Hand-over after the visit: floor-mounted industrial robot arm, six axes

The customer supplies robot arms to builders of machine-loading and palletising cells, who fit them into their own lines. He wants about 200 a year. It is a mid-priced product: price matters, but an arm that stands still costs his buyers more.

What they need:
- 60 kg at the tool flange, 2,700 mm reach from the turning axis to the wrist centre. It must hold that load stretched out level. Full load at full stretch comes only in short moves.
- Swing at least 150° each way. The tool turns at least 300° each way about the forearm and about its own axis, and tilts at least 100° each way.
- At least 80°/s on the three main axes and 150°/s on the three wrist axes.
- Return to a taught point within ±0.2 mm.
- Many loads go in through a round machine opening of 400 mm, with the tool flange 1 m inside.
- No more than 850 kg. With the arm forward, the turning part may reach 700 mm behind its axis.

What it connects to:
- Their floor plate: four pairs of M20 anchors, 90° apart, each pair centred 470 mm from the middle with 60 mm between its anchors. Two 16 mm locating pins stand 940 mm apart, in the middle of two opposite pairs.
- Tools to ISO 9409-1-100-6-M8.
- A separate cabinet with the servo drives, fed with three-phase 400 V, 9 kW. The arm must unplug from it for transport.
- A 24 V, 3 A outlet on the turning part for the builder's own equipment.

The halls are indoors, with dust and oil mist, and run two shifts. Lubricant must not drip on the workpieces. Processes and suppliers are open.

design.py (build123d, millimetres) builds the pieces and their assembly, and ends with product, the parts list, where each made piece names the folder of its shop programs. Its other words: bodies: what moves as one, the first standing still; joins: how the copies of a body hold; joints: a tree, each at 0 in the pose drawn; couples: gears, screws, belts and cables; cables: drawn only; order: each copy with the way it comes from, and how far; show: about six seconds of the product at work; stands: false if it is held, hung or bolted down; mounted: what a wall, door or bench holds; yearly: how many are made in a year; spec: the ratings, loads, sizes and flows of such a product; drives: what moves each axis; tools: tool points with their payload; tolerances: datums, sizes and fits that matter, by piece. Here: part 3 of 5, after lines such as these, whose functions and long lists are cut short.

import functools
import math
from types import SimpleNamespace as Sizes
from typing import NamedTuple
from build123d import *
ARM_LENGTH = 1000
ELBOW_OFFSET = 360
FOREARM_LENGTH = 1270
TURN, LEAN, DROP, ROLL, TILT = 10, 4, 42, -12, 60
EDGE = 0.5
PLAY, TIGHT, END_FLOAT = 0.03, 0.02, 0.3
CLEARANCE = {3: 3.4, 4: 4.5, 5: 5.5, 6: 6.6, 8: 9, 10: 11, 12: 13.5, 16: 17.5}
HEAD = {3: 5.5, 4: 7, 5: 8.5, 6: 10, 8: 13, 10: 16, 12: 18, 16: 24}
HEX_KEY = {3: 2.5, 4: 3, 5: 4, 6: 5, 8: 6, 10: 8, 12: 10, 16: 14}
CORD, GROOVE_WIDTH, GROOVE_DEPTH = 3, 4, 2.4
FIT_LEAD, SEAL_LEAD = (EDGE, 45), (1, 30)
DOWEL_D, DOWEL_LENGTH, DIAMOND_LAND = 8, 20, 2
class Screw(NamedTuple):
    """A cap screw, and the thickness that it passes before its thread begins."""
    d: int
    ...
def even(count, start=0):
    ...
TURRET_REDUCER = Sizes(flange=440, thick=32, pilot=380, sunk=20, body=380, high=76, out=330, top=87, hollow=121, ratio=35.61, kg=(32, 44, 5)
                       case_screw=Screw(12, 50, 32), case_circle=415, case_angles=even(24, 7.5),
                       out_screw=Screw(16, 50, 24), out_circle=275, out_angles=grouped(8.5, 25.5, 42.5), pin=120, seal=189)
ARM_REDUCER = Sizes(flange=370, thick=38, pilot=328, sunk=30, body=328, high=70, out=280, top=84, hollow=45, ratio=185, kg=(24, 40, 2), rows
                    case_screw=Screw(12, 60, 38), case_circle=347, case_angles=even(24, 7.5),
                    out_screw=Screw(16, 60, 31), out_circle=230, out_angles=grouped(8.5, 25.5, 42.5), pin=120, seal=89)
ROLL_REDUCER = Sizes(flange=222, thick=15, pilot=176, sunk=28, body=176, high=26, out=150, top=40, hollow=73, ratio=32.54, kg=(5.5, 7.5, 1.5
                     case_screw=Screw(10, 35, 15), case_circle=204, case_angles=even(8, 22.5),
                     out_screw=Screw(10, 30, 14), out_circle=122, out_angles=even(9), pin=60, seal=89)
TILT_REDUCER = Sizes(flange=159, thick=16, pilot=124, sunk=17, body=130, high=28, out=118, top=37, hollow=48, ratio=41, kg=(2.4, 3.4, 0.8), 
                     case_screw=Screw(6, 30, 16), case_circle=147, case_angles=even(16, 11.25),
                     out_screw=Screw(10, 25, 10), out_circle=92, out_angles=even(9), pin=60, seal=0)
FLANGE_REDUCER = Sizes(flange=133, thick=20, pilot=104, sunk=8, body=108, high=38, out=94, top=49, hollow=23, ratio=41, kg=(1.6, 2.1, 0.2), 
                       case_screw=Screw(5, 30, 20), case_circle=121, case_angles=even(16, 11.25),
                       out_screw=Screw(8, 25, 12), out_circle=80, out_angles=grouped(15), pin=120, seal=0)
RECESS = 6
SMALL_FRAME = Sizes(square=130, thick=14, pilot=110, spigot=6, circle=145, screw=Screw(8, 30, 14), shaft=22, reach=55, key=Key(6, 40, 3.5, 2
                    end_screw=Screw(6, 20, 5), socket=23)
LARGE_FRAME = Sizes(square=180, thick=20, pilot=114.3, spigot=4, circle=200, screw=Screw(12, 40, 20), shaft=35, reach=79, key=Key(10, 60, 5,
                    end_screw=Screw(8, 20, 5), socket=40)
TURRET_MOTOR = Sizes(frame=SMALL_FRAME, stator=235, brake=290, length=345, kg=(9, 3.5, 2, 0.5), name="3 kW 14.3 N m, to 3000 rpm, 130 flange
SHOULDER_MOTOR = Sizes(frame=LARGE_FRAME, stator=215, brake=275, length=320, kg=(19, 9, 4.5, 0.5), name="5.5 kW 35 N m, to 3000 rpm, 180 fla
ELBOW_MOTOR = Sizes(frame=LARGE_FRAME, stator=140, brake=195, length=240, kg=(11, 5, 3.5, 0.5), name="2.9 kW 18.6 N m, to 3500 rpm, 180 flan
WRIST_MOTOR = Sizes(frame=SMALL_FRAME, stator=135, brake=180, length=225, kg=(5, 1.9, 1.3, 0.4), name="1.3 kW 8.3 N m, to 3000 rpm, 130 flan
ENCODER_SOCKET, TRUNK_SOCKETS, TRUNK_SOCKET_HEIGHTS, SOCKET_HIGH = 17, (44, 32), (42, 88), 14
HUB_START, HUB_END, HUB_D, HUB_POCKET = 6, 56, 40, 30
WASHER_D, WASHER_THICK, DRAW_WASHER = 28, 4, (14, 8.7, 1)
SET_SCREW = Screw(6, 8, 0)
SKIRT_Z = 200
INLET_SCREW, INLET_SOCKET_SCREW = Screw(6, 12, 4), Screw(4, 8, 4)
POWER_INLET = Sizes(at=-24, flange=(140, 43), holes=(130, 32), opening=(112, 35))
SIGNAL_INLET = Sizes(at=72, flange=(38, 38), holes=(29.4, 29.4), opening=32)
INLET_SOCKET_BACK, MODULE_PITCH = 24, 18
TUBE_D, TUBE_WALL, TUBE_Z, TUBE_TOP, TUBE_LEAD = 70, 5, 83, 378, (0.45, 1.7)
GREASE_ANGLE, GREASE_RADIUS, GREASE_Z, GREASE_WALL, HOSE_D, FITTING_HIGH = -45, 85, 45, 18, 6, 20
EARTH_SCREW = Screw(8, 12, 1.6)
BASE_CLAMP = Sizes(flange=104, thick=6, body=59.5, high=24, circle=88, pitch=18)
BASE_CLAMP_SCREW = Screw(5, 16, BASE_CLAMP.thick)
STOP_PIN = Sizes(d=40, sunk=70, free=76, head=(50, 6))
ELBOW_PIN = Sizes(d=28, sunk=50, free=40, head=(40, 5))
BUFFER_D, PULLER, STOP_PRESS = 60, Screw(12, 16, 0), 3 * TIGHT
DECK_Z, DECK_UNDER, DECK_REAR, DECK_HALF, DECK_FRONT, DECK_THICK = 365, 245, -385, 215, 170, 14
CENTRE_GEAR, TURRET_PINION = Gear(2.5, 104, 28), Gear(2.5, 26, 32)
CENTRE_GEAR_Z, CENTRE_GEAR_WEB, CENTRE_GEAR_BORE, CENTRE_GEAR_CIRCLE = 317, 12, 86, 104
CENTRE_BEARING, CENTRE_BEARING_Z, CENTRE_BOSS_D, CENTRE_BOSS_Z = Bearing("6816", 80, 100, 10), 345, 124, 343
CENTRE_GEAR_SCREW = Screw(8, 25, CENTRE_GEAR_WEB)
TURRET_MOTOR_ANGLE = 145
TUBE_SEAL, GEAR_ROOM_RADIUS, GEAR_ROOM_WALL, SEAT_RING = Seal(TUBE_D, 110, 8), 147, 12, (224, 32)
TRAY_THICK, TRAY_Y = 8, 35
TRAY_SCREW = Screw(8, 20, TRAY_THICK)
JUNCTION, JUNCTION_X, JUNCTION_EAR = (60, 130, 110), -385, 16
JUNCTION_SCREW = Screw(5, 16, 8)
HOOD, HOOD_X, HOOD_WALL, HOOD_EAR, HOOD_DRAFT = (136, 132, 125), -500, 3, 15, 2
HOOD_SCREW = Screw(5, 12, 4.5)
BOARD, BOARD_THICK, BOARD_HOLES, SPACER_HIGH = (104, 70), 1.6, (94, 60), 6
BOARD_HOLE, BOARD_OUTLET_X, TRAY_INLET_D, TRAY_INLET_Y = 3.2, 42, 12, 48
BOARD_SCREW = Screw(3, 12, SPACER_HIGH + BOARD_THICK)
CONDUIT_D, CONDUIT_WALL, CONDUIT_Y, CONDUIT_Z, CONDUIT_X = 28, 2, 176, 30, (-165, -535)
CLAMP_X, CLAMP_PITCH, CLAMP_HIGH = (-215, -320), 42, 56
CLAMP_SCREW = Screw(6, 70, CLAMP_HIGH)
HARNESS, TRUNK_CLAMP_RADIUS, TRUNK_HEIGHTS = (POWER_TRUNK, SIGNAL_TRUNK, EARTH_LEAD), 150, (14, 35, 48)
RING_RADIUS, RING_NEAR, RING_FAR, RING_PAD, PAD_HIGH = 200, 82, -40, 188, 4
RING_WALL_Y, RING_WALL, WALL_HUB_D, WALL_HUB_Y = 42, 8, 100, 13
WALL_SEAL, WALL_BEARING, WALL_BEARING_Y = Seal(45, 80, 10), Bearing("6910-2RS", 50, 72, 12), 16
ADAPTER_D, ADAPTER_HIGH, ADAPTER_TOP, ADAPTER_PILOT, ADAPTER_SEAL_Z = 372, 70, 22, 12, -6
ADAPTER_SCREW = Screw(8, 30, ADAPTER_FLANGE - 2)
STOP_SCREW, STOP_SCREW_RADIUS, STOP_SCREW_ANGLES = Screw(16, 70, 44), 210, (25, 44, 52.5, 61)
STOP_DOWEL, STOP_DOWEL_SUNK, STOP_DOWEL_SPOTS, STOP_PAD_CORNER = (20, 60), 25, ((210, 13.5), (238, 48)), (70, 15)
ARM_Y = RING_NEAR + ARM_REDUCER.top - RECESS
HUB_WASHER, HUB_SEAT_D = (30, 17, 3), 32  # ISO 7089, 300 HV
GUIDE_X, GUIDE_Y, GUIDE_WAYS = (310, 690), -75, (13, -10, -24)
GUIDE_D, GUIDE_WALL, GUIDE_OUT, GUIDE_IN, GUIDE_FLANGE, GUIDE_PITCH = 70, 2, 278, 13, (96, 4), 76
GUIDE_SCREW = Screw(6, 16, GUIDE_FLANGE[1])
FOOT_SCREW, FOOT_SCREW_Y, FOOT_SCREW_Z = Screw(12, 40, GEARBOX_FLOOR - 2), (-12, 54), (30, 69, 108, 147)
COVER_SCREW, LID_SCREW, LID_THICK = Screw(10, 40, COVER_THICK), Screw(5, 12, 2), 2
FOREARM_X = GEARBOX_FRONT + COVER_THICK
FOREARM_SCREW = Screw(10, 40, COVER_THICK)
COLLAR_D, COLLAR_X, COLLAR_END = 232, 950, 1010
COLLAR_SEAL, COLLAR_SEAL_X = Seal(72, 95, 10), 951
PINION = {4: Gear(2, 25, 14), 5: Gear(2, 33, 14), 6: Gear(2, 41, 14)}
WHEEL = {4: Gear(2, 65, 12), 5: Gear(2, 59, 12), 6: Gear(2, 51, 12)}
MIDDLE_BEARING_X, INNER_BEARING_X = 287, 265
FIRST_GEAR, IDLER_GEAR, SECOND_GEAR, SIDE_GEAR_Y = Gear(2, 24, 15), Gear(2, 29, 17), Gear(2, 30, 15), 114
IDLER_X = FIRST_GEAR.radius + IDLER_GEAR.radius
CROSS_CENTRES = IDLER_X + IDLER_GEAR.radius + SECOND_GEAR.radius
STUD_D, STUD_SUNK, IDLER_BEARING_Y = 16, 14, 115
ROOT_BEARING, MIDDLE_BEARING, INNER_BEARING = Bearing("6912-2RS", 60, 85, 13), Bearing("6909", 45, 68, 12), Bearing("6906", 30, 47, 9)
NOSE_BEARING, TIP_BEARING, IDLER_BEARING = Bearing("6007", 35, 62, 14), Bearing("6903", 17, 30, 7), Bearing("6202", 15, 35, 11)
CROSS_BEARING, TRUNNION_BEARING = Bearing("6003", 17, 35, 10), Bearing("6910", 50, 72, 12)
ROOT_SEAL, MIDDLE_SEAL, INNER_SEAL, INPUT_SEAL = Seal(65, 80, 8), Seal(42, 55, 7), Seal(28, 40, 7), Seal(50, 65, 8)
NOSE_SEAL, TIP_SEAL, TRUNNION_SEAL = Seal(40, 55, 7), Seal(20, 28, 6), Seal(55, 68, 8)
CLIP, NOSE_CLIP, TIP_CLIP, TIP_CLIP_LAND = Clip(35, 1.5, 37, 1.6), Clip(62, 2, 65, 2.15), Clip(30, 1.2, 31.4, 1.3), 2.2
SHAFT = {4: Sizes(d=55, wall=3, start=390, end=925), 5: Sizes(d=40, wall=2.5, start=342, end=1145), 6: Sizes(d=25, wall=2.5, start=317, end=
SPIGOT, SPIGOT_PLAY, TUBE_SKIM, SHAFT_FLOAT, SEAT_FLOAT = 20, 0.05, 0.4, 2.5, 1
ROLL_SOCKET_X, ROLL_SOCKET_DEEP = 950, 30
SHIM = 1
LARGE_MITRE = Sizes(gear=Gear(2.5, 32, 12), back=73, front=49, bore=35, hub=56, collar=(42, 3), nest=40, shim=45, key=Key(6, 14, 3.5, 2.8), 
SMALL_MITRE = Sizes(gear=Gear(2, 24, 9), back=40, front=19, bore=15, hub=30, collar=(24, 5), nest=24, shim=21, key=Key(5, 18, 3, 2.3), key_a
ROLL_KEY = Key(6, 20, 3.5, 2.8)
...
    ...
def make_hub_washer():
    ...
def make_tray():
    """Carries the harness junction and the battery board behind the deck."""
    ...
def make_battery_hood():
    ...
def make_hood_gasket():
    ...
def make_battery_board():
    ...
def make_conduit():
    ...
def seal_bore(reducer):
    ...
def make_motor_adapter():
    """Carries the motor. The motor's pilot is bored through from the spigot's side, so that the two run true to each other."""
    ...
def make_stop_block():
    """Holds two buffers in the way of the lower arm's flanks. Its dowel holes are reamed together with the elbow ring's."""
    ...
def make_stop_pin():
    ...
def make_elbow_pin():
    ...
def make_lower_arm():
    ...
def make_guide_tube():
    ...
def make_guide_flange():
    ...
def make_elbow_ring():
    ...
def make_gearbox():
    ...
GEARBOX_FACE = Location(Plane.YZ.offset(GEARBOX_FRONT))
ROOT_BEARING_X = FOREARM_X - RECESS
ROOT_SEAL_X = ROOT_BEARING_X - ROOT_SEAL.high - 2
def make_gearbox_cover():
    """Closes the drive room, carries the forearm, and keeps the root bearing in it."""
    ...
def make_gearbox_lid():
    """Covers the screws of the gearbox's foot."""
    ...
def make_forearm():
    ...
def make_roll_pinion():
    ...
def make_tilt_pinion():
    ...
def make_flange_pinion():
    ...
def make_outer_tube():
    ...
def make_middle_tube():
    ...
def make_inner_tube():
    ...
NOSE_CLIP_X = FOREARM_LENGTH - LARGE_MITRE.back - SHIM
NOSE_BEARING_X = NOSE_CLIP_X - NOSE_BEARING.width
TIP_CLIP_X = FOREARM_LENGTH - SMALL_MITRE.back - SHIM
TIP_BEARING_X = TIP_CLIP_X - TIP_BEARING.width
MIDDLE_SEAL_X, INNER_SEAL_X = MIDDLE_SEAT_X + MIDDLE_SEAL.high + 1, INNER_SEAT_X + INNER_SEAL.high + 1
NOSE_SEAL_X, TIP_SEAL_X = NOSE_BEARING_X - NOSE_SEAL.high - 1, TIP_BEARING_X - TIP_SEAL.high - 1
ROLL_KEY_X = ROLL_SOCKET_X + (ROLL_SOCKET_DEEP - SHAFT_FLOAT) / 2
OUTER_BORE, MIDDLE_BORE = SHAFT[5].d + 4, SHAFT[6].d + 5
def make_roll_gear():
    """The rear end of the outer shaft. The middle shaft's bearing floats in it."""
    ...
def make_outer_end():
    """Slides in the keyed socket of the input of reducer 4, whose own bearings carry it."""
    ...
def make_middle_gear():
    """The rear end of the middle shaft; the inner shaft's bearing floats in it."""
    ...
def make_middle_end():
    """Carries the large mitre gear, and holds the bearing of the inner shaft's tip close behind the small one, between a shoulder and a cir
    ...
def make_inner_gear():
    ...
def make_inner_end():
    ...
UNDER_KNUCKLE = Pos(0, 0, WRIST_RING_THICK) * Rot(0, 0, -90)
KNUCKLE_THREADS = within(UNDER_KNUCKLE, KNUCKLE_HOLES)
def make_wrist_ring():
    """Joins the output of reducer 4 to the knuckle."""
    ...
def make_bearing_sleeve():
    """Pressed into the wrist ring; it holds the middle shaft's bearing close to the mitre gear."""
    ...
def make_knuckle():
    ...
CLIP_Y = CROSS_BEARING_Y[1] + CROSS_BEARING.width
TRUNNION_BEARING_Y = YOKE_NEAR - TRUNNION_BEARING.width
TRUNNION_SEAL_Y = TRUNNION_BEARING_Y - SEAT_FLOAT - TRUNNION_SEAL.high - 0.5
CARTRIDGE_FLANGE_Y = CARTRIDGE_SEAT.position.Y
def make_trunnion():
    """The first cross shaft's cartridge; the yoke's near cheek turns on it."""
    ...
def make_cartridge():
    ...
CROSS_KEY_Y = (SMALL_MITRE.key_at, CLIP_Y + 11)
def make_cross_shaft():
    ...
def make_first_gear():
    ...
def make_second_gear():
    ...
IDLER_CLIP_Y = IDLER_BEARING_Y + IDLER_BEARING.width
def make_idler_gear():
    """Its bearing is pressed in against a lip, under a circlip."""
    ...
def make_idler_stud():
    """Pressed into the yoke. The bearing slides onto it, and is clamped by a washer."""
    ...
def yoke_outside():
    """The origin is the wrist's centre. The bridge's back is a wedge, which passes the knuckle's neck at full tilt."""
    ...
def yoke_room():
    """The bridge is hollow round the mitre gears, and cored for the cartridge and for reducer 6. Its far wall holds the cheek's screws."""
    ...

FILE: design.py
def make_yoke():
    with BuildPart() as yoke:
        add(yoke_outside())
        add(yoke_room(), mode=Mode.SUBTRACT)
        planed(FLANGE_SEAT * Pos(0, 5), 2 * YOKE_SECTION[1], YOKE_NEAR - YOKE_FAR + 12)
        planed(YOKE_SIDE * Pos(52, 0), 240, 2 * OVAL_RADII[0])
        planed(CHEEK_SEAT * Pos(128, 0), 86, 2 * OVAL_RADII[0])
        floor = TRUNNION_BEARING_Y - SEAT_FLOAT
        bored(YOKE_SIDE, TRUNNION_BEARING.sliding_seat, YOKE_NEAR - floor)
        bored(facing("+Y", y=floor), TRUNNION_SEAL.outside, floor - TRUNNION_SEAL_Y)
        bored(facing("+Y", y=TRUNNION_SEAL_Y), TRUNNION_SEAL.shaft + 5, YOKE_CHEEK - YOKE_NEAR + TRUNNION_SEAL_Y + 1, fit=False)
        bored(YOKE_SIDE * Pos(CROSS_CENTRES, 0), CARTRIDGE_FLANGE[0] + 2, YOKE_NEAR - CARTRIDGE_FLANGE_Y, fit=False)
        bored(CARTRIDGE_SEAT, CARTRIDGE_D, CARTRIDGE_FLANGE_Y - 10)
        tapped(within(CARTRIDGE_SEAT, CARTRIDGE_HOLES), CARTRIDGE_SCREW)
        tapped(within(YOKE_SIDE, SIDE_COVER_HOLES), SIDE_COVER_SCREW)
        bored(FLANGE_SEAT, FLANGE_REDUCER.pilot, FLANGE_REDUCER.sunk + 1, lead=SEAL_LEAD)
        bored(FLANGE_SEAT * Pos(0, 0, -FLANGE_REDUCER.sunk - 1), 58, 12, fit=False)
        tapped(case_holes(FLANGE_REDUCER, FLANGE_SEAT), FLANGE_REDUCER.case_screw)
        tapped(within(CHEEK_SEAT, CHEEK_HOLES), CHEEK_SCREW)
        reamed(within(CHEEK_SEAT, CHEEK_DOWELS), depth=CHEEK_DOWEL_LENGTH - CHEEK_THICK + 1)
        reamed([IDLER_SEAT], STUD_D, STUD_SUNK + 1)
        gauge_seats(YOKE_GAUGE)
        for at, plug in ((YOKE_NIPPLE, NIPPLE), (YOKE_VENT, VENT)):
            tapped([at], plug, YOKE_WALL)
    return yoke.part


CHEEK_OUTPUT_HOLES = output_holes(TILT_REDUCER, Pos(0, 0, RECESS + TILT_REDUCER.out_screw.grip))

def make_cheek():
    """The yoke's far arm, on the output of reducer 5. Its two dowel holes are reamed with the yoke's, once both turn freely on the knuckle."""
    x, y = polar(CHEEK_RADIUS, 78)
    with BuildSketch() as shape:
        with BuildLine():
            ThreePointArc((x, y), (-CHEEK_RADIUS, 0), (x, -y))
            FilletPolyline((x, -y), (YOKE_FRONT, -49), (YOKE_FRONT, 49), (x, y), radius=10)
        make_face()
    with BuildPart() as cheek:
        profiled(shape.sketch, CHEEK_THICK, 3)
        bored(facing("-Z"), TILT_REDUCER.out, RECESS)
        counterbored(CHEEK_OUTPUT_HOLES, TILT_REDUCER.out_screw, CHEEK_THICK - RECESS - TILT_REDUCER.out_screw.grip)
        counterbored(raised(CHEEK_HOLES, CHEEK_SCREW.grip), CHEEK_SCREW, CHEEK_THICK - CHEEK_SCREW.grip)
        reamed(raised(CHEEK_DOWELS, CHEEK_THICK), depth=CHEEK_THICK + 0.5)
        reamed(flipped([output_pin(TILT_REDUCER, Pos(0, 0, RECESS))]))
        gauge_seats(radial(CHEEK_RADIUS, 90, 12))
    return cheek.part


SIDE_COVER_VENT = Pos(IDLER_X - 12, 0, SIDE_COVER_HIGH)


def make_side_cover():
    """A lip reaches over the outer ring of the trunnion's bearing, and keeps it in its seat while it floats."""
    seat = TRUNNION_BEARING.outside / 2
    with BuildPart() as cover:
        profiled(egg(*OVAL_RADII, CROSS_CENTRES), SIDE_COVER_HIGH, 1.5)
        pocketed(facing("-Z"), egg(seat - SIDE_COVER_LIP, OVAL_RADII[1] - OVAL_RIM, CROSS_CENTRES), SIDE_COVER_HIGH - SIDE_COVER_ROOF)
        bored(facing("-Z"), 2 * (seat + SIDE_COVER_LIP), SEAT_FLOAT, 2 * (seat - SIDE_COVER_LIP), fit=False)
        counterbored(raised(SIDE_COVER_HOLES, SIDE_COVER_SCREW.grip), SIDE_COVER_SCREW, SIDE_COVER_HIGH - SIDE_COVER_SCREW.grip)
        tapped([SIDE_COVER_VENT], VENT, SIDE_COVER_ROOF)
    return cover.part


TOOL_HOLES = output_holes(FLANGE_REDUCER, Pos(0, 0, RECESS + FLANGE_REDUCER.out_screw.grip))


def make_tool_flange():
    """ISO 9409-1-100-6-M8."""
    face = Pos(0, 0, TOOL_THICK)
    with BuildPart() as flange:
        turned(0, [(TOOL_D, TOOL_THICK)], [(FLANGE_REDUCER.out, RECESS), (20, TOOL_THICK - TOOL_PILOT_DEEP), (TOOL_PILOT, TOOL_THICK)])
        counterbored(TOOL_HOLES, FLANGE_REDUCER.out_screw, TOOL_THICK - RECESS - FLANGE_REDUCER.out_screw.grip)
        tapped(circle_of(face, TOOL_CIRCLE, even(6, 30)), Screw(8, 12, 0))
        reamed([face * Pos(TOOL_CIRCLE / 2, 0), *flipped([output_pin(FLANGE_REDUCER, Pos(0, 0, RECESS))])])
        gauge_seats(radial(TOOL_D / 2, 180, TOOL_THICK / 2))
    return flange.part


# ================================================================ bought parts
def hexagon(across, start, end):
    with BuildSketch() as sketch:
        RegularPolygon(across / 2, 6, major_radius=False)
    return slab(sketch.sketch, start, end)


@functools.cache
def make_screw(d, length):
    """ISO 4762."""
    head, lead = HEAD[d] / 2, d / 10
    with BuildPart() as screw:
        add(spun([(0, -length), (d / 2 - 0.5, -length), (d / 2, 0.5 - length), (d / 2, 0), (head, 0), (head, d - lead), (head - lead, d), (0, d)]))
        add(hexagon(HEX_KEY[d], 0.45 * d, d), mode=Mode.SUBTRACT)
    return screw.part


def make_vent_screw():
    """ISO 7380."""
    with BuildPart() as screw:
        add(spun([(0, -VENT.length), (4, -VENT.length), (4, 0), (7, 0), (7, 0.7), (5.6, 2.6), (3.4, 4.4), (0, 4.4)]))
        add(hexagon(5, 1.8, 4.4), mode=Mode.SUBTRACT)
    return screw.part


def make_set_screw():
    with BuildPart() as screw:
        add(spun([(0, -SET_SCREW.length), (2.4, -SET_SCREW.length), (3, 0.6 - SET_SCREW.length), (3, 0), (0, 0)]))
        add(hexagon(3, -3, 0), mode=Mode.SUBTRACT)
    return screw.part


def make_grease_nipple():
    with BuildPart() as nipple:
        add(spun([(0, -NIPPLE.length), (3, -NIPPLE.length), (3, 0), (2.4, 0), (2.4, 7), (3.2, 9), (2, 11), (0, 11)]))
        add(hexagon(7, 0.05, 3.5))
    return nipple.part


def ring(outside, bore, width):
    with BuildPart() as piece:
        turned(0, [(outside, width)], [(bore, width)] if bore else ())
    return piece.part


def make_dowel(d=DOWEL_D, length=DOWEL_LENGTH):
    """ISO 2338."""
    with BuildPart() as dowel:
        add(rod(d, 0, length))
        chamfer(dowel.edges().filter_by(GeomType.CIRCLE), d / 10)
    return dowel.part


def make_diamond_pin():
    """The second pin of a pair: its upper half is relieved along X, and bears on two lands."""
    half, land = DOWEL_D / 2 + 0.1, DIAMOND_LAND / 2
    with BuildPart() as pin:
        add(rod(DOWEL_D + TIGHT, 0, DOWEL_LENGTH))
        chamfer(pin.edges().filter_by(GeomType.CIRCLE), DOWEL_D / 10)
        sink([ORIGIN], rod(DOWEL_D + 1, DOWEL_LENGTH / 2, DOWEL_LENGTH) - rod(DOWEL_D - 2 * PLAY, 0, DOWEL_LENGTH))
        flank = outline([(land, half), (half - 1.5, 0), (land, -half), (DOWEL_D, -half), (DOWEL_D, half)])
        sink([Rot(0, 0, angle) for angle in even(2)], slab(flank, DOWEL_LENGTH / 2, DOWEL_LENGTH))
    return pin.part


def parting_of(bearing):
    return bearing.bore + 0.4 * (bearing.outside - bearing.bore)


def ball_track(bearing, play=0):
    """The room that the balls run through, in the grooves of both rings."""
    with BuildPart() as track, Locations((0, 0, bearing.width / 2)):
        Torus((bearing.bore + bearing.outside) / 4, 0.14 * (bearing.outside - bearing.bore) + play)
    return track.part


@functools.cache
def make_inner_ring(bearing):
    """Its balls and cage are drawn as one ring on it"""
    with BuildPart() as piece:
        add([ring(parting_of(bearing), bearing.bore, bearing.width), ball_track(bearing)])
    return piece.part


@functools.cache
def make_outer_ring(bearing):
    with BuildPart() as piece:
        add(ring(bearing.outside, parting_of(bearing) + 0.6, bearing.width))
        add(ball_track(bearing, 0.15), mode=Mode.SUBTRACT)
    return piece.part


def make_circlip(clip):
    with BuildPart() as piece:
        with BuildSketch():
            Circle(clip.groove / 2)
            with Locations((0.5, 0)):
                Circle(0.42 * clip.groove, mode=Mode.SUBTRACT)
            add(oblong(0, clip.groove, -4, 4), mode=Mode.SUBTRACT)
        extrude(amount=clip.thick)
    return piece.part


def make_o_ring(bore):
    with BuildPart() as seal:
        Torus((bore + CORD) / 2, CORD / 2)
    return seal.part


def make_shaft_seal(seal):
    """The grease is on the side of z = 0."""
    lip, rim, high = seal.shaft / 2 - 0.2, seal.outside / 2 + 0.04, seal.high
    step = min(rim - lip, 7.5) / 7.5
    with BuildPart() as piece:
        add(spun([(rim, 0), (rim, high), (lip + 1.5 * step, high), (lip, 3), (lip + step, 1.5), (lip + 3 * step, 1.5), (lip + 3.5 * step, high - 2), (rim - 2 * step, high - 2), (rim - 2 * step, 0)]))
    return piece.part


def make_hose_fitting():
    with BuildPart() as fitting:
        turned(-NIPPLE.length, [(NIPPLE.d, 1), (10, FITTING_HIGH)], [(3, FITTING_HIGH - 12), (HOSE_D, FITTING_HIGH)])
        add(hexagon(11, 1, 6) - rod(8, 1, 6))
    return fitting.part


def make_grommet(d, wall, bore, oversize=0.3):
    """A plug for a tube's end or a hole, with a flange of that diameter."""
    with BuildPart() as grommet:
        turned(-3, [(d, 0), (d - 2 * wall + oversize, 12)], [(bore, 12)])
    return grommet.part


def make_guide_insert():
    """Split, so that it goes round cables that have their plugs on; it grips them in the tube's mouth."""
    with BuildPart() as insert:
        turned(-3, [(GUIDE_D - 1, 0), (GUIDE_D - 2 * GUIDE_WALL + 0.3, 20)])
        for d, y in zip(HARNESS, GUIDE_WAYS):
            sink([Pos(0, y)], rod(d, -3, 20))
    return insert.part


def make_base_clamp():
    """Its jaws grip each cable inside the tube's foot. Its parts are drawn shut, as one"""
    size = BASE_CLAMP
    with BuildPart() as clamp:
        turned(-size.thick, [(size.flange, 0), (size.body, size.high)])
        sink(BASE_CLAMP_HOLES, rod(CLEARANCE[BASE_CLAMP_SCREW.d], 0, size.thick))
        for d, place in BUNDLE:
            sink([Pos(place)], rod(d, -size.thick, size.high))
    return clamp.part


def make_key(key):
    with BuildPart() as piece:
        add(key_shape(key, -key.seat, key.high - key.seat))
    return piece.part


def set_screw_on(d, z):
    """Across from the key, with its point on a shaft."""
    return facing("-X", -d / 2 - SET_SCREW.length, z=z)


def set_screw_hole(at):
    sink([at], rod(SET_SCREW.d, -SET_SCREW.length - 1, 4))


MITRE_SET_SCREW, SOCKET_SET_SCREW = set_screw_on(LARGE_MITRE.bore, SET_SCREW_X), set_screw_on(CONDUIT_D, -21)


def make_mitre_gear(mitre):
    """The cones' apex is the origin, and the hub looks along +Z."""
    gear, slant = mitre.gear, math.sqrt(0.5)
    cone = gear.radius / slant
    toe = 1 - gear.width / cone

    def on_flank(height, scale=1):
        return (gear.radius + height * slant) * scale, (gear.radius - height * slant) * scale

    tip, under = gear.module, -2 * gear.module
    neck, long = mitre.collar
    collar = [(mitre.hub / 2, mitre.back - long), (neck / 2, mitre.back - long), (neck / 2, mitre.back)]
    flank = [polar(cone + h, 180 / gear.teeth * slant - half_tooth(gear.module, cone, cone + h)) for h in (gear.module * k for k in (-1.25, -0.6, 0, 0.5, 1.2))]
    gap = [Vector(on_flank(x - cone)[0], way * y, on_flank(x - cone)[1]) for way in (1, -1) for x, y in flank[::way]]
    with BuildPart() as wheel:
        add(spun([(mitre.bore / 2, mitre.front), (mitre.nest / 2, mitre.front), (mitre.nest / 2, on_flank(under, toe)[1]), on_flank(under, toe), on_flank(tip, toe), on_flank(tip), on_flank(under),
                  (mitre.hub / 2, on_flank(under)[1] + 2), *collar, (mitre.bore / 2 + EDGE, mitre.back), (mitre.bore / 2, mitre.back - EDGE)]))
        sink([Rot(0, 0, angle) for angle in even(gear.teeth, 180 / gear.teeth)], Solid.make_loft([Wire.make_polygon([p * scale for p in gap]) for scale in (toe - 0.05, 1.05)], ruled=True))
        keyway(mitre.key, mitre.bore, mitre.front - 1, mitre.back)
        if mitre is LARGE_MITRE:
            set_screw_hole(MITRE_SET_SCREW)
    return wheel.part


SEAL_Z = -4


def carrier_back(reducer):
    return min(reducer.pilot - 24, reducer.out - 10)


@functools.cache
def make_reducer_case(name):
    """The pin ring, with the outer races of the main bearings."""
    r = REDUCERS[name]
    with BuildPart() as case:
        turned(-r.sunk, [(r.pilot - PLAY, 0), (r.flange, r.thick), (r.body, r.high)], [(carrier_back(r) + 1, 4), (r.out + 1, r.high)])
        sink([Pos(0, 0, SEAL_Z)], rod(r.pilot + 1, -GROOVE_WIDTH / 2, GROOVE_WIDTH / 2) - rod(seal_bore(r), -GROOVE_WIDTH, GROOVE_WIDTH))
        sink(case_holes(r, ORIGIN), rod(CLEARANCE[r.case_screw.d], -0.1, r.thick))
    return case.part


@functools.cache
def make_reducer_carrier(name):
    """The output, with the cranks and cycloidal discs inside it."""
    r = REDUCERS[name]
    races = [step for end in r.rows for step in ((r.hollow, end - ROW_WIDTH - 0.1), (r.hollow + 10, end + 0.1))]
    inside = races + {"turret": [(TUBE_D + 6, r.top)], "arm": [(r.hollow, INPUT_END + 1), (12, r.top)],
                      "roll": [(INPUT_SEAL.outside, INPUT_SEAL_Z + INPUT_SEAL.high), (INPUT_SEAL.shaft + 2, r.top)]}.get(name, [(0, r.top)])
    face = Pos(0, 0, r.top)
    with BuildPart() as carrier:
        turned(2 - r.sunk, [(carrier_back(r), 4.5), (r.out - PLAY, r.top)], inside)
        tapped(output_holes(r, face), r.out_screw)
        reamed([output_pin(r, face)])
        if r.seal:
            seal_groove(face, r.seal)
        if name == "turret":
            sink([Pos(*polar(GREASE_RADIUS, -GREASE_ANGLE))], rod(10, -r.sunk, r.top))
    return carrier.part


REDUCERS = {"turret": TURRET_REDUCER, "arm": ARM_REDUCER, "roll": ROLL_REDUCER, "tilt": TILT_REDUCER, "flange": FLANGE_REDUCER}
INPUT_END, INPUT_SEAL_Z, ROW_WIDTH = 20, 22, 6
CENTRE_GEAR_SEAT = facing("-Z", z=SKIRT_Z - CENTRE_GEAR_Z)


def ball_rows(reducer):
    """The steps of an input that runs in the reducer's own bearings. Each row of balls is drawn as a collar"""
    return [step for end in reducer.rows for step in ((reducer.hollow - 0.1, end - ROW_WIDTH), (reducer.hollow + 9, end))]


def make_turret_input():
    """Its lower end runs in the reducer, and its upper end in the deck."""
    r, shoulder, seat = TURRET_REDUCER, SKIRT_Z - CENTRE_BEARING_Z, SKIRT_Z - CENTRE_GEAR_Z
    with BuildPart() as sleeve:
        turned(shoulder - CENTRE_BEARING.width, [(CENTRE_BEARING.journal, shoulder), (CENTRE_GEAR_BORE - PLAY, seat), (r.hollow, seat + 22), (CENTRE_GEAR_BORE + 4, -r.sunk), *ball_rows(r)], [(TUBE_D + 4, INPUT_END)])
        tapped(circle_of(CENTRE_GEAR_SEAT, CENTRE_GEAR_CIRCLE, even(6)), CENTRE_GEAR_SCREW)
    return sleeve.part


ARM_MOTOR_Z = RING_FAR - RING_NEAR - ADAPTER_HIGH
DRAW_SCREW_Z = ARM_MOTOR_Z + LARGE_FRAME.reach + LARGE_FRAME.end_screw.grip


def make_arm_input():
    """The input gear, which a screw on a sealing washer draws onto the motor's shaft. It runs in the bearing and the seal of the ring's wall."""
    frame, floor, shoulder = LARGE_FRAME, ARM_MOTOR_Z + LARGE_FRAME.reach + 0.5, WALL_BEARING_Y - RING_NEAR
    outside = [(WALL_BEARING.bore, shoulder - 6), (WALL_BEARING.bore + 6, shoulder), (WALL_BEARING.journal, shoulder + WALL_BEARING.width), (WALL_SEAL.shaft, RING_WALL_Y - RING_NEAR + 4), (ARM_REDUCER.hollow - 1, INPUT_END)]
    with BuildPart() as shaft:
        turned(ARM_MOTOR_Z + HUB_START, outside, [(frame.shaft, floor), (CLEARANCE[frame.end_screw.d], DRAW_SCREW_Z), (16, INPUT_END)])
        keyway(frame.key, frame.shaft, ARM_MOTOR_Z, floor)
    return shaft.part


def make_roll_input():
    """Runs in the reducer's own bearings; the seal on its nose keeps the grease out of the hollow."""
    start, r = ROLL_SOCKET_X - COLLAR_END, ROLL_REDUCER
    with BuildPart() as sleeve:
        turned(start, [(COLLAR_SEAL.shaft, 2 - r.sunk), *ball_rows(r), (INPUT_SEAL.shaft, INPUT_SEAL_Z + INPUT_SEAL.high + 1)],
               [(SHAFT[4].d, start + ROLL_SOCKET_DEEP), (OUTER_BORE, INPUT_SEAL_Z + INPUT_SEAL.high + 1)])
        keyway(ROLL_KEY, SHAFT[4].d, start, start + ROLL_SOCKET_DEEP)
    return sleeve.part


def mitre_input(reducer, mitre, apex):
    """A reducer's input shaft, with the key seat for a mitre gear; two bearings in the carrier take the gear's side load and thrust."""
    with BuildPart() as shaft:
        turned(apex + mitre.front + 1, [(mitre.bore - PLAY, apex + mitre.back + SHIM), *ball_rows(reducer)])
        key_seat(mitre.key, mitre.bore, apex + mitre.key_at)
        if mitre is SMALL_MITRE:
            tapped([facing("-Z", z=apex + mitre.front + 1)], END_SCREW)
    return shaft.part


def make_tilt_input():
    return mitre_input(TILT_REDUCER, LARGE_MITRE, KNUCKLE_FAR)


def make_flange_input():
    return mitre_input(FLANGE_REDUCER, SMALL_MITRE, CROSS_CENTRES - YOKE_FRONT)


def motor_section(frame):
    """A square, with a flute at each corner for the flange's screw."""
    flute = polar(frame.circle / 2, 45)[0] - HEAD[frame.screw.d] / 2 - 3
    with BuildSketch() as section:
        RectangleRounded(frame.square - 4, frame.square - 4, 4)
        with PolarLocations(0, 4):
            add(oblong(flute, frame.square, flute, frame.square, 8), mode=Mode.SUBTRACT)
    return section.sketch


def sockets_of(motor):
    """For power and brake, on the housing; for the encoder, on its cap."""
    return facing("+X", motor.frame.square / 2 - 2, z=motor.stator - 24), facing("+X", motor.frame.cap / 2 + 4, z=(motor.brake + motor.length) / 2)


def make_motor(motor):
    """Flange, housing and stator."""
    frame = motor.frame
    with BuildPart() as housing:
        with BuildSketch():
            RectangleRounded(frame.square, frame.square, 14)
            with Locations(*motor_holes(frame, ORIGIN)):
                Circle(CLEARANCE[frame.screw.d] / 2, mode=Mode.SUBTRACT)
        extrude(amount=frame.thick)
        turned(-frame.spigot, [(frame.pilot - PLAY, 1.5)])
        add(slab(motor_section(frame), frame.thick, motor.stator))
        sink([ORIGIN], rod(frame.shaft + 8.5, -10, motor.stator) + rod(frame.rotor + 1, 29, motor.stator - 14))
        add(sockets_of(motor)[0] * rod(frame.socket, -2, SOCKET_HIGH))
    return housing.part


def make_rotor(motor):
    frame = motor.frame
    with BuildPart() as rotor:
        turned(-frame.reach, [(frame.shaft - PLAY, -HUB_START), (frame.shaft + 8, 30), (frame.rotor, motor.stator - 15), (frame.shaft + 8, motor.brake), (9, motor.length - 15)])
        add(Pos(frame.shaft / 2, 0, -frame.reach / 2 - 3) * make_key(frame.key))
        tapped([facing("-Z", z=-frame.reach)], frame.end_screw)
    return rotor.part


def make_brake(motor):
    with BuildPart() as brake:
        add(slab(motor_section(motor.frame), motor.stator, motor.brake))
        chamfer(brake.faces().filter_by(Axis.Z).edges(), 0.8)
        sink([ORIGIN], rod(motor.frame.shaft + 8.5, motor.stator, motor.brake))
    return brake.part


def make_encoder(motor):
    with BuildPart() as cap:
        add(rod(motor.frame.cap, motor.brake, motor.length))
        fillet(cap.edges().group_by(Axis.Z)[-1], 8)
        sink([ORIGIN], rod(9.5, motor.brake, motor.length - 14) + rod(motor.frame.shaft + 10, motor.brake, motor.brake + 2))
        add(sockets_of(motor)[1] * (slab(oblong(-14, 14, -14, 14, 3), -10, 0) + rod(ENCODER_SOCKET, 0, SOCKET_HIGH)))
    return cap.part


def plug_outlet(socket):
    return facing("+Y", y=1.5 * socket + 2, z=SOCKET_HIGH + socket / 2)


def make_plug(socket):
    """A keyed angle plug for a socket of that thread."""
    top = SOCKET_HIGH + socket + 1
    with BuildPart() as plug:
        turned(2, [(socket + 6, SOCKET_HIGH), (socket + 3, top)], [(socket, SOCKET_HIGH), (0, top)])
        add(plug_outlet(socket) * rod(socket - 2, -1.5 * socket - 2, 0))
    return plug.part


TRUNK_PLUG_LONG = 56


def make_trunk_plug(socket):
    with BuildPart() as plug:
        turned(2, [(socket + 6, 22), (socket - 6, TRUNK_PLUG_LONG)], [(socket, SOCKET_HIGH), (0, TRUNK_PLUG_LONG)])
    return plug.part


def socket_flange(inlet):
    with BuildSketch() as flange:
        RectangleRounded(*inlet.flange, 3)
        with GridLocations(*inlet.holes, 2, 2):
            Circle(CLEARANCE[INLET_SOCKET_SCREW.d] / 2, mode=Mode.SUBTRACT)
    return slab(flange.sketch, 0, INLET_SOCKET_SCREW.grip)


def make_power_socket():
    """Six modules in a frame, one for each group of cores."""
    length, width = (side / 2 - 1 for side in POWER_INLET.opening)
    with BuildPart() as socket:
        add(socket_flange(POWER_INLET))
        add(slab(oblong(-length, length, -width, width, 3), -INLET_SOCKET_BACK, 0))
        add(slab(oblong(-length - 4, length + 4, -width - 4, width + 4, 4), 0, 28))
        add(slab(oblong(-length, length, -width, width, 2), 12, 28), mode=Mode.SUBTRACT)
        with GridLocations(MODULE_PITCH, 0, 6, 1):
            add(slab(oblong(-7, 7, 3 - width, width - 3), 12, 24))
    return socket.part


def make_signal_socket():
    d = SIGNAL_INLET.opening - 1
    with BuildPart() as socket:
        add(socket_flange(SIGNAL_INLET))
        turned(-INLET_SOCKET_BACK, [(d, 22)], [(0, 10), (d - 5, 22)])
        add(slab(oblong(-1.5, 1.5, 11, 14), 9, 20))
    return socket.part


JUNCTION_SOCKETS = [facing("-Y", y=-JUNCTION[1] / 2, z=z) for z in TRUNK_SOCKET_HEIGHTS]


def make_junction(holes, sockets=()):
    """A sealed block, in which the trunk cables branch; at the elbow they are plugged into it."""
    length, width, high = JUNCTION
    with BuildPart() as block:
        add(slab(oblong(-length / 2, length / 2, -width / 2, width / 2, 12), 0, high))
        fillet(block.edges().group_by(Axis.Z)[-1], 6)
        with BuildSketch():
            SlotCenterPoint((0, 0), holes[0].position, JUNCTION_EAR)
            with Locations(*holes):
                Circle(CLEARANCE[JUNCTION_SCREW.d] / 2, mode=Mode.SUBTRACT)
        extrude(amount=JUNCTION_SCREW.grip)
        for at, d in zip(JUNCTION_SOCKETS, sockets):
            add(at * rod(d, -8, SOCKET_HIGH))
    return block.part


def make_clamp(*ways):
    """For tubes or cables of (diameter, height). Its parts are drawn shut, as one"""
    with BuildPart() as clamp:
        with BuildSketch():
            RectangleRounded(30, CLAMP_PITCH + 16, 5)
            with GridLocations(0, CLAMP_PITCH, 1, 2):
                Circle(CLEARANCE[CLAMP_SCREW.d] / 2, mode=Mode.SUBTRACT)
        extrude(amount=CLAMP_HIGH)
        for d, z in ways:
            sink([facing("+X", z=z)], rod(d, -20, 20))
    return clamp.part


def make_user_socket():
    """With its hood and dust cap. z = 0 is the conduit's end."""
    with BuildPart() as socket:
        turned(-30, [(38, -12), (84, -2), (72, 36), (80, 48), (52, 66)], [(CONDUIT_D, 0), (0, 66)])
        set_screw_hole(SOCKET_SET_SCREW)
    return socket.part


# ================================================================ the links in their pose
TURRET = Rot(0, 0, 180)
BASE = TURRET * Rot(0, 0, -TURN)
AXIS_2 = TURRET * SHOULDER
ARM = AXIS_2 * Rot(0, LEAN, 0)
ELBOW = ARM * Pos(0, 0, ARM_LENGTH) * Rot(0, DROP, 0)
KNUCKLE = ELBOW * Pos(FOREARM_LENGTH, 0, ELBOW_OFFSET) * Rot(ROLL, 0, 0)
YOKE = KNUCKLE * Rot(0, -TILT, 0)

LOWER_ARM = ARM * facing("+Y", y=ARM_Y) * Rot(0, 0, -90)
FOREARM = ELBOW * FOREARM_ROOT
TRAY_TOP = TURRET * TRAY * Pos(0, 0, TRAY_THICK)
HOOD_SEAT = TRAY_TOP * Pos(HOOD_X, 0)
JUNCTIONS = [TRAY_TOP * Pos(JUNCTION_X, 0), ELBOW * ELBOW_JUNCTION]
CONDUIT = TURRET * facing("-X", CONDUIT_X[0], CONDUIT_Y, DECK_Z + CONDUIT_Z)
USER_SOCKET = CONDUIT * Pos(0, 0, CONDUIT_X[0] - CONDUIT_X[1])
ADAPTERS = [AXIS_2 * RING_BACK, ELBOW * RING_BACK * Rot(0, 0, 90)]
TRUNK_CLAMPS = on_each(ADAPTERS, [TRUNK_CLAMP])
RINGS = [AXIS_2, ELBOW]
WALL_SEALS = flipped(on_each(RINGS, [WALL_FACE]))
WRIST_RING = KNUCKLE * facing("+X", WRIST_RING_X - FOREARM_LENGTH)
CHEEK, SIDE_COVER = YOKE * CHEEK_SEAT, YOKE * YOKE_SIDE
TOOL = YOKE * FLANGE_SEAT * Pos(0, 0, FLANGE_REDUCER.top - RECESS)


def half_pitch(gear):
    return Rot(0, 0, 180 / gear.teeth)


def meshed(place, gear, mate_place, mate):
    """A spur gear's place, turned until its teeth lie in its mate's gaps."""
    def teeth_to(here, there, teeth):
        toward = (here.inverse() * there).position
        return math.degrees(math.atan2(toward.Y, toward.X)) * teeth
    return place * Rot(0, 0, (teeth_to(place, mate_place, gear.teeth) + teeth_to(mate_place, place, mate.teeth) - 180) / gear.teeth)


# reducers, by axis: the case, the carrier as its link has turned it, and the input
CASE = {1: TURRET * TURRET_SEAT, 2: AXIS_2 * RING_SEAT, 3: ELBOW * RING_SEAT, 4: FOREARM * COLLAR_SEAT, 5: KNUCKLE * TILT_SEAT, 6: YOKE * FLANGE_SEAT}
CARRIER = {1: BASE * TURRET_SEAT, **{axis: LOWER_ARM * hub * Pos(0, 0, RECESS - ARM_REDUCER.top) for axis, hub in zip((2, 3), HUBS.values())},
           4: WRIST_RING * Pos(0, 0, RECESS - ROLL_REDUCER.top), 5: YOKE * TILT_SEAT, 6: CASE[6]}
INPUT = {1: CASE[1] * Rot(0, 0, -TURRET_MOTOR_ANGLE), 2: CASE[2], 3: CASE[3], 4: CASE[4] * Rot(0, 0, 180), 5: CASE[5] * half_pitch(LARGE_MITRE.gear), 6: CASE[6] * half_pitch(SMALL_MITRE.gear)}
REDUCER = {1: "turret", 2: "arm", 3: "arm", 4: "roll", 5: "tilt", 6: "flange"}
CENTRE_WHEEL = TURRET * Pos(0, 0, CENTRE_GEAR_Z) * Rot(0, 0, TURRET_MOTOR_ANGLE)

# the wrist's shafts
OUTER = ELBOW * facing("+X", z=ELBOW_OFFSET) * Rot(0, 0, 180)
NESTED = KNUCKLE * facing("+X", -FOREARM_LENGTH)
TRUNNION, CARTRIDGE, STUD = KNUCKLE * facing("+Y"), YOKE * facing("+Y", CROSS_CENTRES), YOKE * facing("+Y", IDLER_X)
CROSS = [TRUNNION * half_pitch(SMALL_MITRE.gear), CARTRIDGE]
IDLER = meshed(STUD, IDLER_GEAR, CARTRIDGE, SECOND_GEAR)
LARGE_MITRES = [KNUCKLE * facing("-X"), KNUCKLE * facing("-Y") * half_pitch(LARGE_MITRE.gear)]
SMALL_MITRES = [LARGE_MITRES[0], *CROSS, YOKE * facing("+X", CROSS_CENTRES) * half_pitch(SMALL_MITRE.gear)]
SMALL_ENDS = [*(mitre * facing("-Z", z=SMALL_MITRE.front) for mitre in SMALL_MITRES), *raised(CROSS, CROSS_SHAFT_END + 1), STUD * Pos(0, 0, IDLER_CLIP_Y)]
BEARINGS = {
    "Root bearing": (ROOT_BEARING, [OUTER * Pos(0, 0, ROOT_BEARING_X)]),
    "Middle bearing": (MIDDLE_BEARING, [OUTER * Pos(0, 0, MIDDLE_BEARING_X)]),
    "Inner bearing": (INNER_BEARING, [NESTED * Pos(0, 0, INNER_BEARING_X)]),
    "Nose bearing": (NOSE_BEARING, [NESTED * Pos(0, 0, NOSE_BEARING_X)]),
    "Tip bearing": (TIP_BEARING, [NESTED * Pos(0, 0, TIP_BEARING_X)]),
    "Cross bearing": (CROSS_BEARING, [shaft * Pos(0, 0, y) for shaft in CROSS for y in CROSS_BEARING_Y]),
    "Trunnion bearing": (TRUNNION_BEARING, [TRUNNION * Pos(0, 0, TRUNNION_BEARING_Y)]),
    "Idler bearing": (IDLER_BEARING, [STUD * Pos(0, 0, IDLER_BEARING_Y)]),
    "Centre bearing": (CENTRE_BEARING, [Pos(0, 0, CENTRE_BEARING_Z)]),
    "Wall bearing": (WALL_BEARING, on_each(RINGS, [facing("+Y", y=WALL_BEARING_Y)])),
}
# each lip seal, the shoulder that its back lies on, looking away from the grease, and the piece that it is pressed into
SEALS = {
    "Tube seal": (TUBE_SEAL, Pos(0, 0, DECK_Z), "Turret-1"),
    "Root seal": (ROOT_SEAL, OUTER * Pos(0, 0, ROOT_SEAL_X + ROOT_SEAL.high), "Gearbox cover-1"),
    "Middle seal": (MIDDLE_SEAL, OUTER * Pos(0, 0, MIDDLE_SEAL_X), "Roll gear-1"),
    "Inner seal": (INNER_SEAL, NESTED * Pos(0, 0, INNER_SEAL_X), "Middle gear-1"),
    "Collar seal": (COLLAR_SEAL, FOREARM * facing("-Z", z=COLLAR_SEAL_X - FOREARM_X), "Forearm-1"),
    "Roll reducer seal": (INPUT_SEAL, CARRIER[4] * Pos(0, 0, INPUT_SEAL_Z + INPUT_SEAL.high), "Roll reducer carrier-1"),
    "Nose seal": (NOSE_SEAL, NESTED * facing("-Z", z=NOSE_SEAL_X), "Bearing sleeve-1"),
    "Tip seal": (TIP_SEAL, NESTED * facing("-Z", z=TIP_SEAL_X), "Middle shaft end-1"),
    "Trunnion seal": (TRUNNION_SEAL, YOKE * facing("-Y", y=TRUNNION_SEAL_Y), "Yoke-1"),
}

# motors, by axis: the flange, turned to where its plugs are, and the rotor, turned to its gear
MOTOR = {1: TURRET_MOTOR, 2: SHOULDER_MOTOR, 3: ELBOW_MOTOR, 4: WRIST_MOTOR, 5: WRIST_MOTOR, 6: WRIST_MOTOR}
SEAT = {1: TURRET * TURRET_MOTOR_SEAT, 2: ADAPTERS[0] * ADAPTER_FACE, 3: ELBOW * RING_BACK * ADAPTER_FACE, **{axis: ELBOW * seat for axis, seat in MOTOR_SEATS.items()}}
STATOR = {axis: SEAT[axis] * Rot(0, 0, angle) for axis, angle in {1: 0, 2: 90, 3: 90, 4: -90, 5: 0, 6: 0}.items()}
OVER = Rot(180, 0, 0)

DRIVEN = {1: SEAT[1] * Rot(0, 0, TURRET_MOTOR_ANGLE) * half_pitch(TURRET_PINION) * OVER,
          **{axis: meshed(SEAT[axis] * OVER, PINION[axis], shaft, WHEEL[axis]) for axis, shaft in ((4, OUTER), (5, NESTED), (6, NESTED))}}
ROTOR = {**SEAT, **{axis: place * OVER for axis, place in DRIVEN.items()}}
PLUG_TURN = {1: 0, 2: 180, 3: 0, 4: 0, 5: 0, 6: -25}
PLUGS = {axis: [STATOR[axis] * socket * Rot(0, 0, PLUG_TURN[axis]) for socket in sockets_of(motor)] for axis, motor in MOTOR.items()}
TRUNK_PLUGS = within(JUNCTIONS[1], JUNCTION_SOCKETS)
ARM_GUIDES = within(LOWER_ARM, GUIDES)


def heads(screw, threads):
    """Screws over the mouths of their threads."""
    return screw, raised(threads, screw.grip)


def case_screws(axis):
    reducer = REDUCERS[REDUCER[axis]]
    return heads(reducer.case_screw, case_holes(reducer, CASE[axis]))


def output_screws(axis):
    reducer = REDUCERS[REDUCER[axis]]
    return heads(reducer.out_screw, output_holes(reducer, CARRIER[axis] * Pos(0, 0, reducer.top)))


def motor_screws(*axes):
    frame = MOTOR[axes[0]].frame
    return heads(frame.screw, [hole for axis in axes for hole in motor_holes(frame, SEAT[axis])])


BUFFERS = [TURRET * TURRET_BUFFER, *within(AXIS_2, SHOULDER_BUFFERS), *within(ELBOW, ELBOW_BUFFERS)]
EARTH_POINTS = [BASE * EARTH_POINT, LOWER_ARM * ARM_EARTH_POINT]
SCREWS = {
    **{f"Axis {axis} case screw": case_screws(axis) for axis in CASE},
    **{f"Axis {axis} output screw": output_screws(axis) for axis in CASE},
    "Small motor screw": motor_screws(1, 4, 5, 6),
    "Large motor screw": motor_screws(2, 3),
    "Hub screw": (SMALL_FRAME.end_screw, raised(DRIVEN.values(), HUB_END + WASHER_THICK)),
    "Draw screw": (LARGE_FRAME.end_screw, raised([INPUT[2], INPUT[3]], DRAW_SCREW_Z + DRAW_WASHER[2])),
    "End screw": (END_SCREW, raised(SMALL_ENDS, END_WASHER[1])),
    "Inlet screw": heads(INLET_SCREW, within(BASE * INLET, INLET_HOLES)),
    "Socket screw": heads(INLET_SOCKET_SCREW, within(BASE * INLET, INLET_SOCKET_HOLES)),
    "Base clamp screw": heads(BASE_CLAMP_SCREW, within(BASE * BASE_CLAMP_SEAT, BASE_CLAMP_HOLES)),
    "Centre gear screw": (CENTRE_GEAR_SCREW, within(CENTRE_WHEEL, CENTRE_GEAR_HOLES)),
    "Earth screw": heads(EARTH_SCREW, EARTH_POINTS),
    "Stop screw": heads(STOP_SCREW, within(ELBOW, STOP_HOLES)),
    "Guide screw": heads(GUIDE_SCREW, on_each(ARM_GUIDES, GUIDE_HOLES)),
    "Adapter screw": heads(ADAPTER_SCREW, on_each(ADAPTERS, ADAPTER_HOLES)),
    "Tray screw": heads(TRAY_SCREW, within(TURRET * TRAY, TRAY_HOLES)),
    "Junction screw": heads(JUNCTION_SCREW, within(JUNCTIONS[0], JUNCTION_HOLES) + within(JUNCTIONS[1], ELBOW_JUNCTION_HOLES)),
    "Hood screw": heads(HOOD_SCREW, within(HOOD_SEAT, HOOD_HOLES)),
    "Board screw": heads(BOARD_SCREW, within(HOOD_SEAT, BOARD_SPOTS)),
    "Clamp screw": heads(CLAMP_SCREW, on_each(within(TURRET, CLAMPS), CLAMP_HOLES)),
    "Trunk clamp screw": heads(CLAMP_SCREW, on_each(TRUNK_CLAMPS, CLAMP_HOLES)),
    "Foot screw": heads(FOOT_SCREW, within(ELBOW, FOOT_HOLES)),
    "Cover screw": heads(COVER_SCREW, within(ELBOW, COVER_HOLES)),
    "Lid screw": heads(LID_SCREW, within(ELBOW, LID_HOLES)),
    "Forearm screw": heads(FOREARM_SCREW, within(FOREARM, flipped(FOREARM_HOLES))),
    "Knuckle screw": heads(KNUCKLE_SCREW, within(WRIST_RING, KNUCKLE_THREADS)),
    "Cartridge screw": heads(CARTRIDGE_SCREW, on_each([KNUCKLE * TRUNNION_SEAT, YOKE * CARTRIDGE_SEAT], CARTRIDGE_HOLES)),
    "Cheek screw": heads(CHEEK_SCREW, within(CHEEK, CHEEK_HOLES)),
    "Side cover screw": heads(SIDE_COVER_SCREW, within(SIDE_COVER, SIDE_COVER_HOLES)),
}
HUB_WASHERS = [*within(LOWER_ARM, HUB_HOLES["shoulder"]), *within(LOWER_ARM, HUB_HOLES["elbow"])]
PIN_PAIRS = [within(ELBOW, FOOT_DOWELS), within(ELBOW, COVER_DOWELS)]
DOWELS = [a for a, _ in PIN_PAIRS]
DIAMOND_PINS = [*(Location(Plane(b.position, b.position - a.position, Plane(b).z_dir)) for a, b in PIN_PAIRS), *within(FOREARM, flipped([FOREARM_DOWEL])), WRIST_RING * UNDER_KNUCKLE * KNUCKLE_PIN,
                *(output_pin(REDUCERS[name], CARRIER[axis] * Pos(0, 0, REDUCERS[name].top)) for axis, name in REDUCER.items())]
NIPPLES = [BASE * BASE_NIPPLE, *within(LOWER_ARM, HUB_NIPPLES), FOREARM * COLLAR_NIPPLE, KNUCKLE * KNUCKLE_NIPPLE, YOKE * YOKE_NIPPLE]
VENTS = [TURRET * DECK_VENT, *on_each(RINGS, [RING_OUTLET]), SIDE_COVER * SIDE_COVER_VENT, *within(FOREARM, [*LUGS, COLLAR_VENT]), KNUCKLE * KNUCKLE_VENT, YOKE * YOKE_VENT,
         *within(ELBOW, [OIL_FILLER, OIL_DRAIN, OIL_LEVEL])]
SET_SCREWS = [*on_each(LARGE_MITRES, [MITRE_SET_SCREW]), USER_SOCKET * SOCKET_SET_SCREW]
LARGE_KEYS = on_each(LARGE_MITRES, [Pos(LARGE_MITRE.bore / 2, 0, LARGE_MITRE.key_at)])
SMALL_KEYS = [*on_each(SMALL_MITRES, [Pos(SMALL_MITRE.bore / 2, 0, SMALL_MITRE.key_at)]), *on_each(CROSS, [Pos(SMALL_MITRE.bore / 2, 0, CROSS_KEY_Y[1])])]
SMALL_SHIMS = [*raised(SMALL_MITRES, SMALL_MITRE.back), *raised(CROSS, CLIP_Y)]
OUTER_KEY = OUTER * Pos(SHAFT[4].d / 2, 0, ROLL_KEY_X)
GUIDE_INSERTS = [guide * end for guide in ARM_GUIDES for end in (Pos(0, 0, GUIDE_OUT) * OVER, Pos(0, 0, -GUIDE_IN) * Rot(0, 0, 180))]


def copies(piece, places):
    return [place * piece for place in places]


def screws(name):
    screw, places = SCREWS[name]
    return copies(make_screw(screw.d, screw.length), places)


def inner_rings(name):
    return copies(make_inner_ring(BEARINGS[name][0]), BEARINGS[name][1])


def outer_rings(name):
    return copies(make_outer_ring(BEARINGS[name][0]), BEARINGS[name][1])


def lip_seal(name):
    seal, back, _ = SEALS[name]
    return back * Pos(0, 0, -seal.high) * make_shaft_seal(seal)


def at_axes(places, *axes):
    return [places[axis] for axis in axes]


def case_seals(*axes):
    return copies(make_o_ring(seal_bore(REDUCERS[REDUCER[axes[0]]])), raised(at_axes(CASE, *axes), SEAL_Z))


def face_seals(bore, faces):
    """O-rings in grooves of that bore."""
    return copies(make_o_ring(bore + 1), raised(faces, CORD / 2 - GROOVE_DEPTH))


def output_seals(*axes):
    return face_seals(REDUCERS[REDUCER[axes[0]]].seal, [CARRIER[axis] * Pos(0, 0, REDUCERS[REDUCER[axis]].top) for axis in axes])


def motor_seals(*axes):
    return face_seals(MOTOR[axes[0]].frame.seal, at_axes(SEAT, *axes))


if __name__ == "__main__":
    assembly = Compound(children=[
        BASE * make_base(),  # Base-1
        BASE * INLET * make_inlet_plate(),  # Inlet plate-1
        BASE * INLET * POWER_SOCKET * make_power_socket(),  # Power socket-1
        BASE * INLET * SIGNAL_SOCKET * make_signal_socket(),  # Signal socket-1
        Pos(0, 0, TUBE_Z) * make_cable_tube(),  # Cable tube-1
        facing("-Z", z=TUBE_TOP) * make_grommet(TUBE_D, TUBE_WALL, 54),  # Tube grommet-1
        BASE * BASE_CLAMP_SEAT * make_base_clamp(),  # Base clamp-1
        *copies(ring(15, 8.4, EARTH_SCREW.grip), EARTH_POINTS),  # Earth washer
        *copies(make_hose_fitting(), within(BASE, GREASE_FITTINGS)),  # Hose fitting
        TURRET * make_turret(),  # Turret-1
        lip_seal("Tube seal"),  # Tube seal-1
        CENTRE_WHEEL * make_centre_gear(),  # Centre gear-1
        DRIVEN[1] * make_turret_pinion(),  # Turret pinion-1
        TURRET * TRAY * make_tray(),  # Tray-1
        HOOD_SEAT * make_battery_hood(),  # Battery hood-1
        HOOD_SEAT * make_hood_gasket(),  # Hood gasket-1
        TRAY_TOP * TRAY_INLET * facing("-Z") * make_grommet(TRAY_INLET_D + 5, 2.5, 6, 1.2),  # Tray grommet-1
        HOOD_SEAT * Pos(0, 0, SPACER_HIGH) * make_battery_board(),  # Battery board-1
        *copies(ring(6, 3.2, SPACER_HIGH), within(HOOD_SEAT, BOARD_SPOTS)),  # Board spacer
        JUNCTIONS[0] * make_junction(JUNCTION_HOLES),  # Harness junction-1
        JUNCTIONS[1] * make_junction(ELBOW_JUNCTION_HOLES, TRUNK_SOCKETS),  # Elbow junction-1
        TRUNK_PLUGS[0] * make_trunk_plug(TRUNK_SOCKETS[0]),  # Power trunk plug-1
        TRUNK_PLUGS[1] * make_trunk_plug(TRUNK_SOCKETS[1]),  # Signal trunk plug-1
        CONDUIT * make_conduit(),  # Conduit-1
        CONDUIT * make_grommet(CONDUIT_D, CONDUIT_WALL, 6.2),  # Conduit grommet-1
        *copies(make_clamp((CONDUIT_D, CONDUIT_Z)), within(TURRET, CLAMPS)),  # Conduit clamp
        *copies(make_clamp(*zip(HARNESS, TRUNK_HEIGHTS)), TRUNK_CLAMPS),  # Trunk clamp
        USER_SOCKET * make_user_socket(),  # User socket-1
        *copies(make_motor_adapter(), ADAPTERS),  # Motor adapter
        *copies(make_shaft_seal(WALL_SEAL), WALL_SEALS),  # Wall seal
        *copies(ring(*DRAW_WASHER), raised(at_axes(INPUT, 2, 3), DRAW_SCREW_Z)),  # Draw washer
        *copies(make_stop_pin(), BUFFERS[:3]),  # Stop pin
        *copies(ring(BUFFER_D, STOP_PIN.d, STOP_PIN.free), BUFFERS[:3]),  # Buffer
        ELBOW * ELBOW_STOP * make_stop_block(),  # Stop block-1
        *copies(make_dowel(*STOP_DOWEL), raised(within(ELBOW, STOP_DOWELS), -STOP_DOWEL_SUNK)),  # Stop dowel
        *copies(make_elbow_pin(), BUFFERS[3:]),  # Elbow stop pin
        *copies(ring(BUFFER_D, ELBOW_PIN.d, ELBOW_PIN.free), BUFFERS[3:]),  # Elbow buffer
        LOWER_ARM * make_lower_arm(),  # Lower arm-1
        *copies(ring(*HUB_WASHER), HUB_WASHERS),  # Output washer
        *copies(make_guide_tube(), raised(ARM_GUIDES, -GUIDE_IN)),  # Guide tube
        *copies(make_guide_flange(), ARM_GUIDES),  # Guide flange
        *copies(make_guide_insert(), GUIDE_INSERTS),  # Guide insert
        ELBOW * make_elbow_ring(),  # Elbow ring-1
        ELBOW * make_gearbox(),  # Gearbox housing-1
        ELBOW * GEARBOX_FACE * make_gearbox_cover(),  # Gearbox cover-1
        ELBOW * GEARBOX_FACE * make_gearbox_lid(),  # Gearbox lid-1
        FOREARM * make_forearm(),  # Forearm-1
        lip_seal("Root seal"),  # Root seal-1
        lip_seal("Middle seal"),  # Middle seal-1
        lip_seal("Inner seal"),  # Inner seal-1
        lip_seal("Collar seal"),  # Collar seal-1
        lip_seal("Roll reducer seal"),  # Roll reducer seal-1
        lip_seal("Nose seal"),  # Nose seal-1
        lip_seal("Tip seal"),  # Tip seal-1
        lip_seal("Trunnion seal"),  # Trunnion seal-1
        DRIVEN[4] * make_roll_pinion(),  # Roll pinion-1
        DRIVEN[5] * make_tilt_pinion(),  # Tilt pinion-1
        DRIVEN[6] * make_flange_pinion(),  # Flange pinion-1
        *copies(make_hub_washer(), raised(DRIVEN.values(), HUB_END)),  # Hub washer
        OUTER * make_roll_gear(),  # Roll gear-1
        OUTER * Pos(0, 0, SHAFT[4].start) * make_outer_tube(),  # Outer shaft tube-1
        OUTER * make_outer_end(),  # Outer shaft end-1
        OUTER_KEY * make_key(ROLL_KEY),  # Outer key-1
        NESTED * make_middle_gear(),  # Middle gear-1
        NESTED * Pos(0, 0, SHAFT[5].start) * make_middle_tube(),  # Middle shaft tube-1
        NESTED * make_middle_end(),  # Middle shaft end-1
        *copies(make_key(LARGE_MITRE.key), LARGE_KEYS),  # Large key
        NESTED * make_inner_gear(),  # Inner gear-1
        NESTED * Pos(0, 0, SHAFT[6].start) * make_inner_tube(),  # Inner shaft tube-1
        NESTED * make_inner_end(),  # Inner shaft end-1
        *copies(make_key(SMALL_MITRE.key), SMALL_KEYS),  # Small key
        *copies(make_mitre_gear(LARGE_MITRE), LARGE_MITRES),  # Large mitre gear
        *copies(make_set_screw(), SET_SCREWS),  # Set screw
        *copies(make_mitre_gear(SMALL_MITRE), SMALL_MITRES),  # Small mitre gear
        *copies(ring(LARGE_MITRE.shim, LARGE_MITRE.bore + 0.1, SHIM), raised(LARGE_MITRES, LARGE_MITRE.back)),  # Large shim
        *copies(ring(SMALL_MITRE.shim, SMALL_MITRE.bore + 0.1, SHIM), SMALL_SHIMS),  # Small shim
        *copies(ring(END_WASHER[0], 5.5, END_WASHER[1]), SMALL_ENDS),  # End washer
        WRIST_RING * make_wrist_ring(),  # Wrist ring-1
        NESTED * make_bearing_sleeve(),  # Bearing sleeve-1
        KNUCKLE * make_knuckle(),  # Knuckle-1
        TRUNNION * make_trunnion(),  # Trunnion-1
        CARTRIDGE * make_cartridge(),  # Cartridge-1
        *copies(make_cross_shaft(), CROSS),  # Cross shaft
        *copies(make_circlip(CLIP), [*raised(CROSS, CLIP_Y), STUD * Pos(0, 0, IDLER_CLIP_Y)]),  # Circlip
        NESTED * Pos(0, 0, NOSE_CLIP_X) * make_circlip(NOSE_CLIP),  # Nose circlip-1
        NESTED * Pos(0, 0, TIP_CLIP_X) * make_circlip(TIP_CLIP),  # Tip circlip-1
        CROSS[0] * make_first_gear(),  # First gear-1
        IDLER * make_idler_gear(),  # Idler gear-1
        STUD * make_idler_stud(),  # Idler stud-1
        CROSS[1] * make_second_gear(),  # Second gear-1
        YOKE * make_yoke(),  # Yoke-1
        CHEEK * make_cheek(),  # Cheek-1
        SIDE_COVER * make_side_cover(),  # Side cover-1
        TOOL * make_tool_flange(),  # Tool flange-1
        CASE[1] * make_reducer_case("turret"),  # Turret reducer case-1
        CARRIER[1] * make_reducer_carrier("turret"),  # Turret reducer carrier-1
        INPUT[1] * make_turret_input(),  # Turret reducer input-1
        *case_seals(1),  # Turret case seal
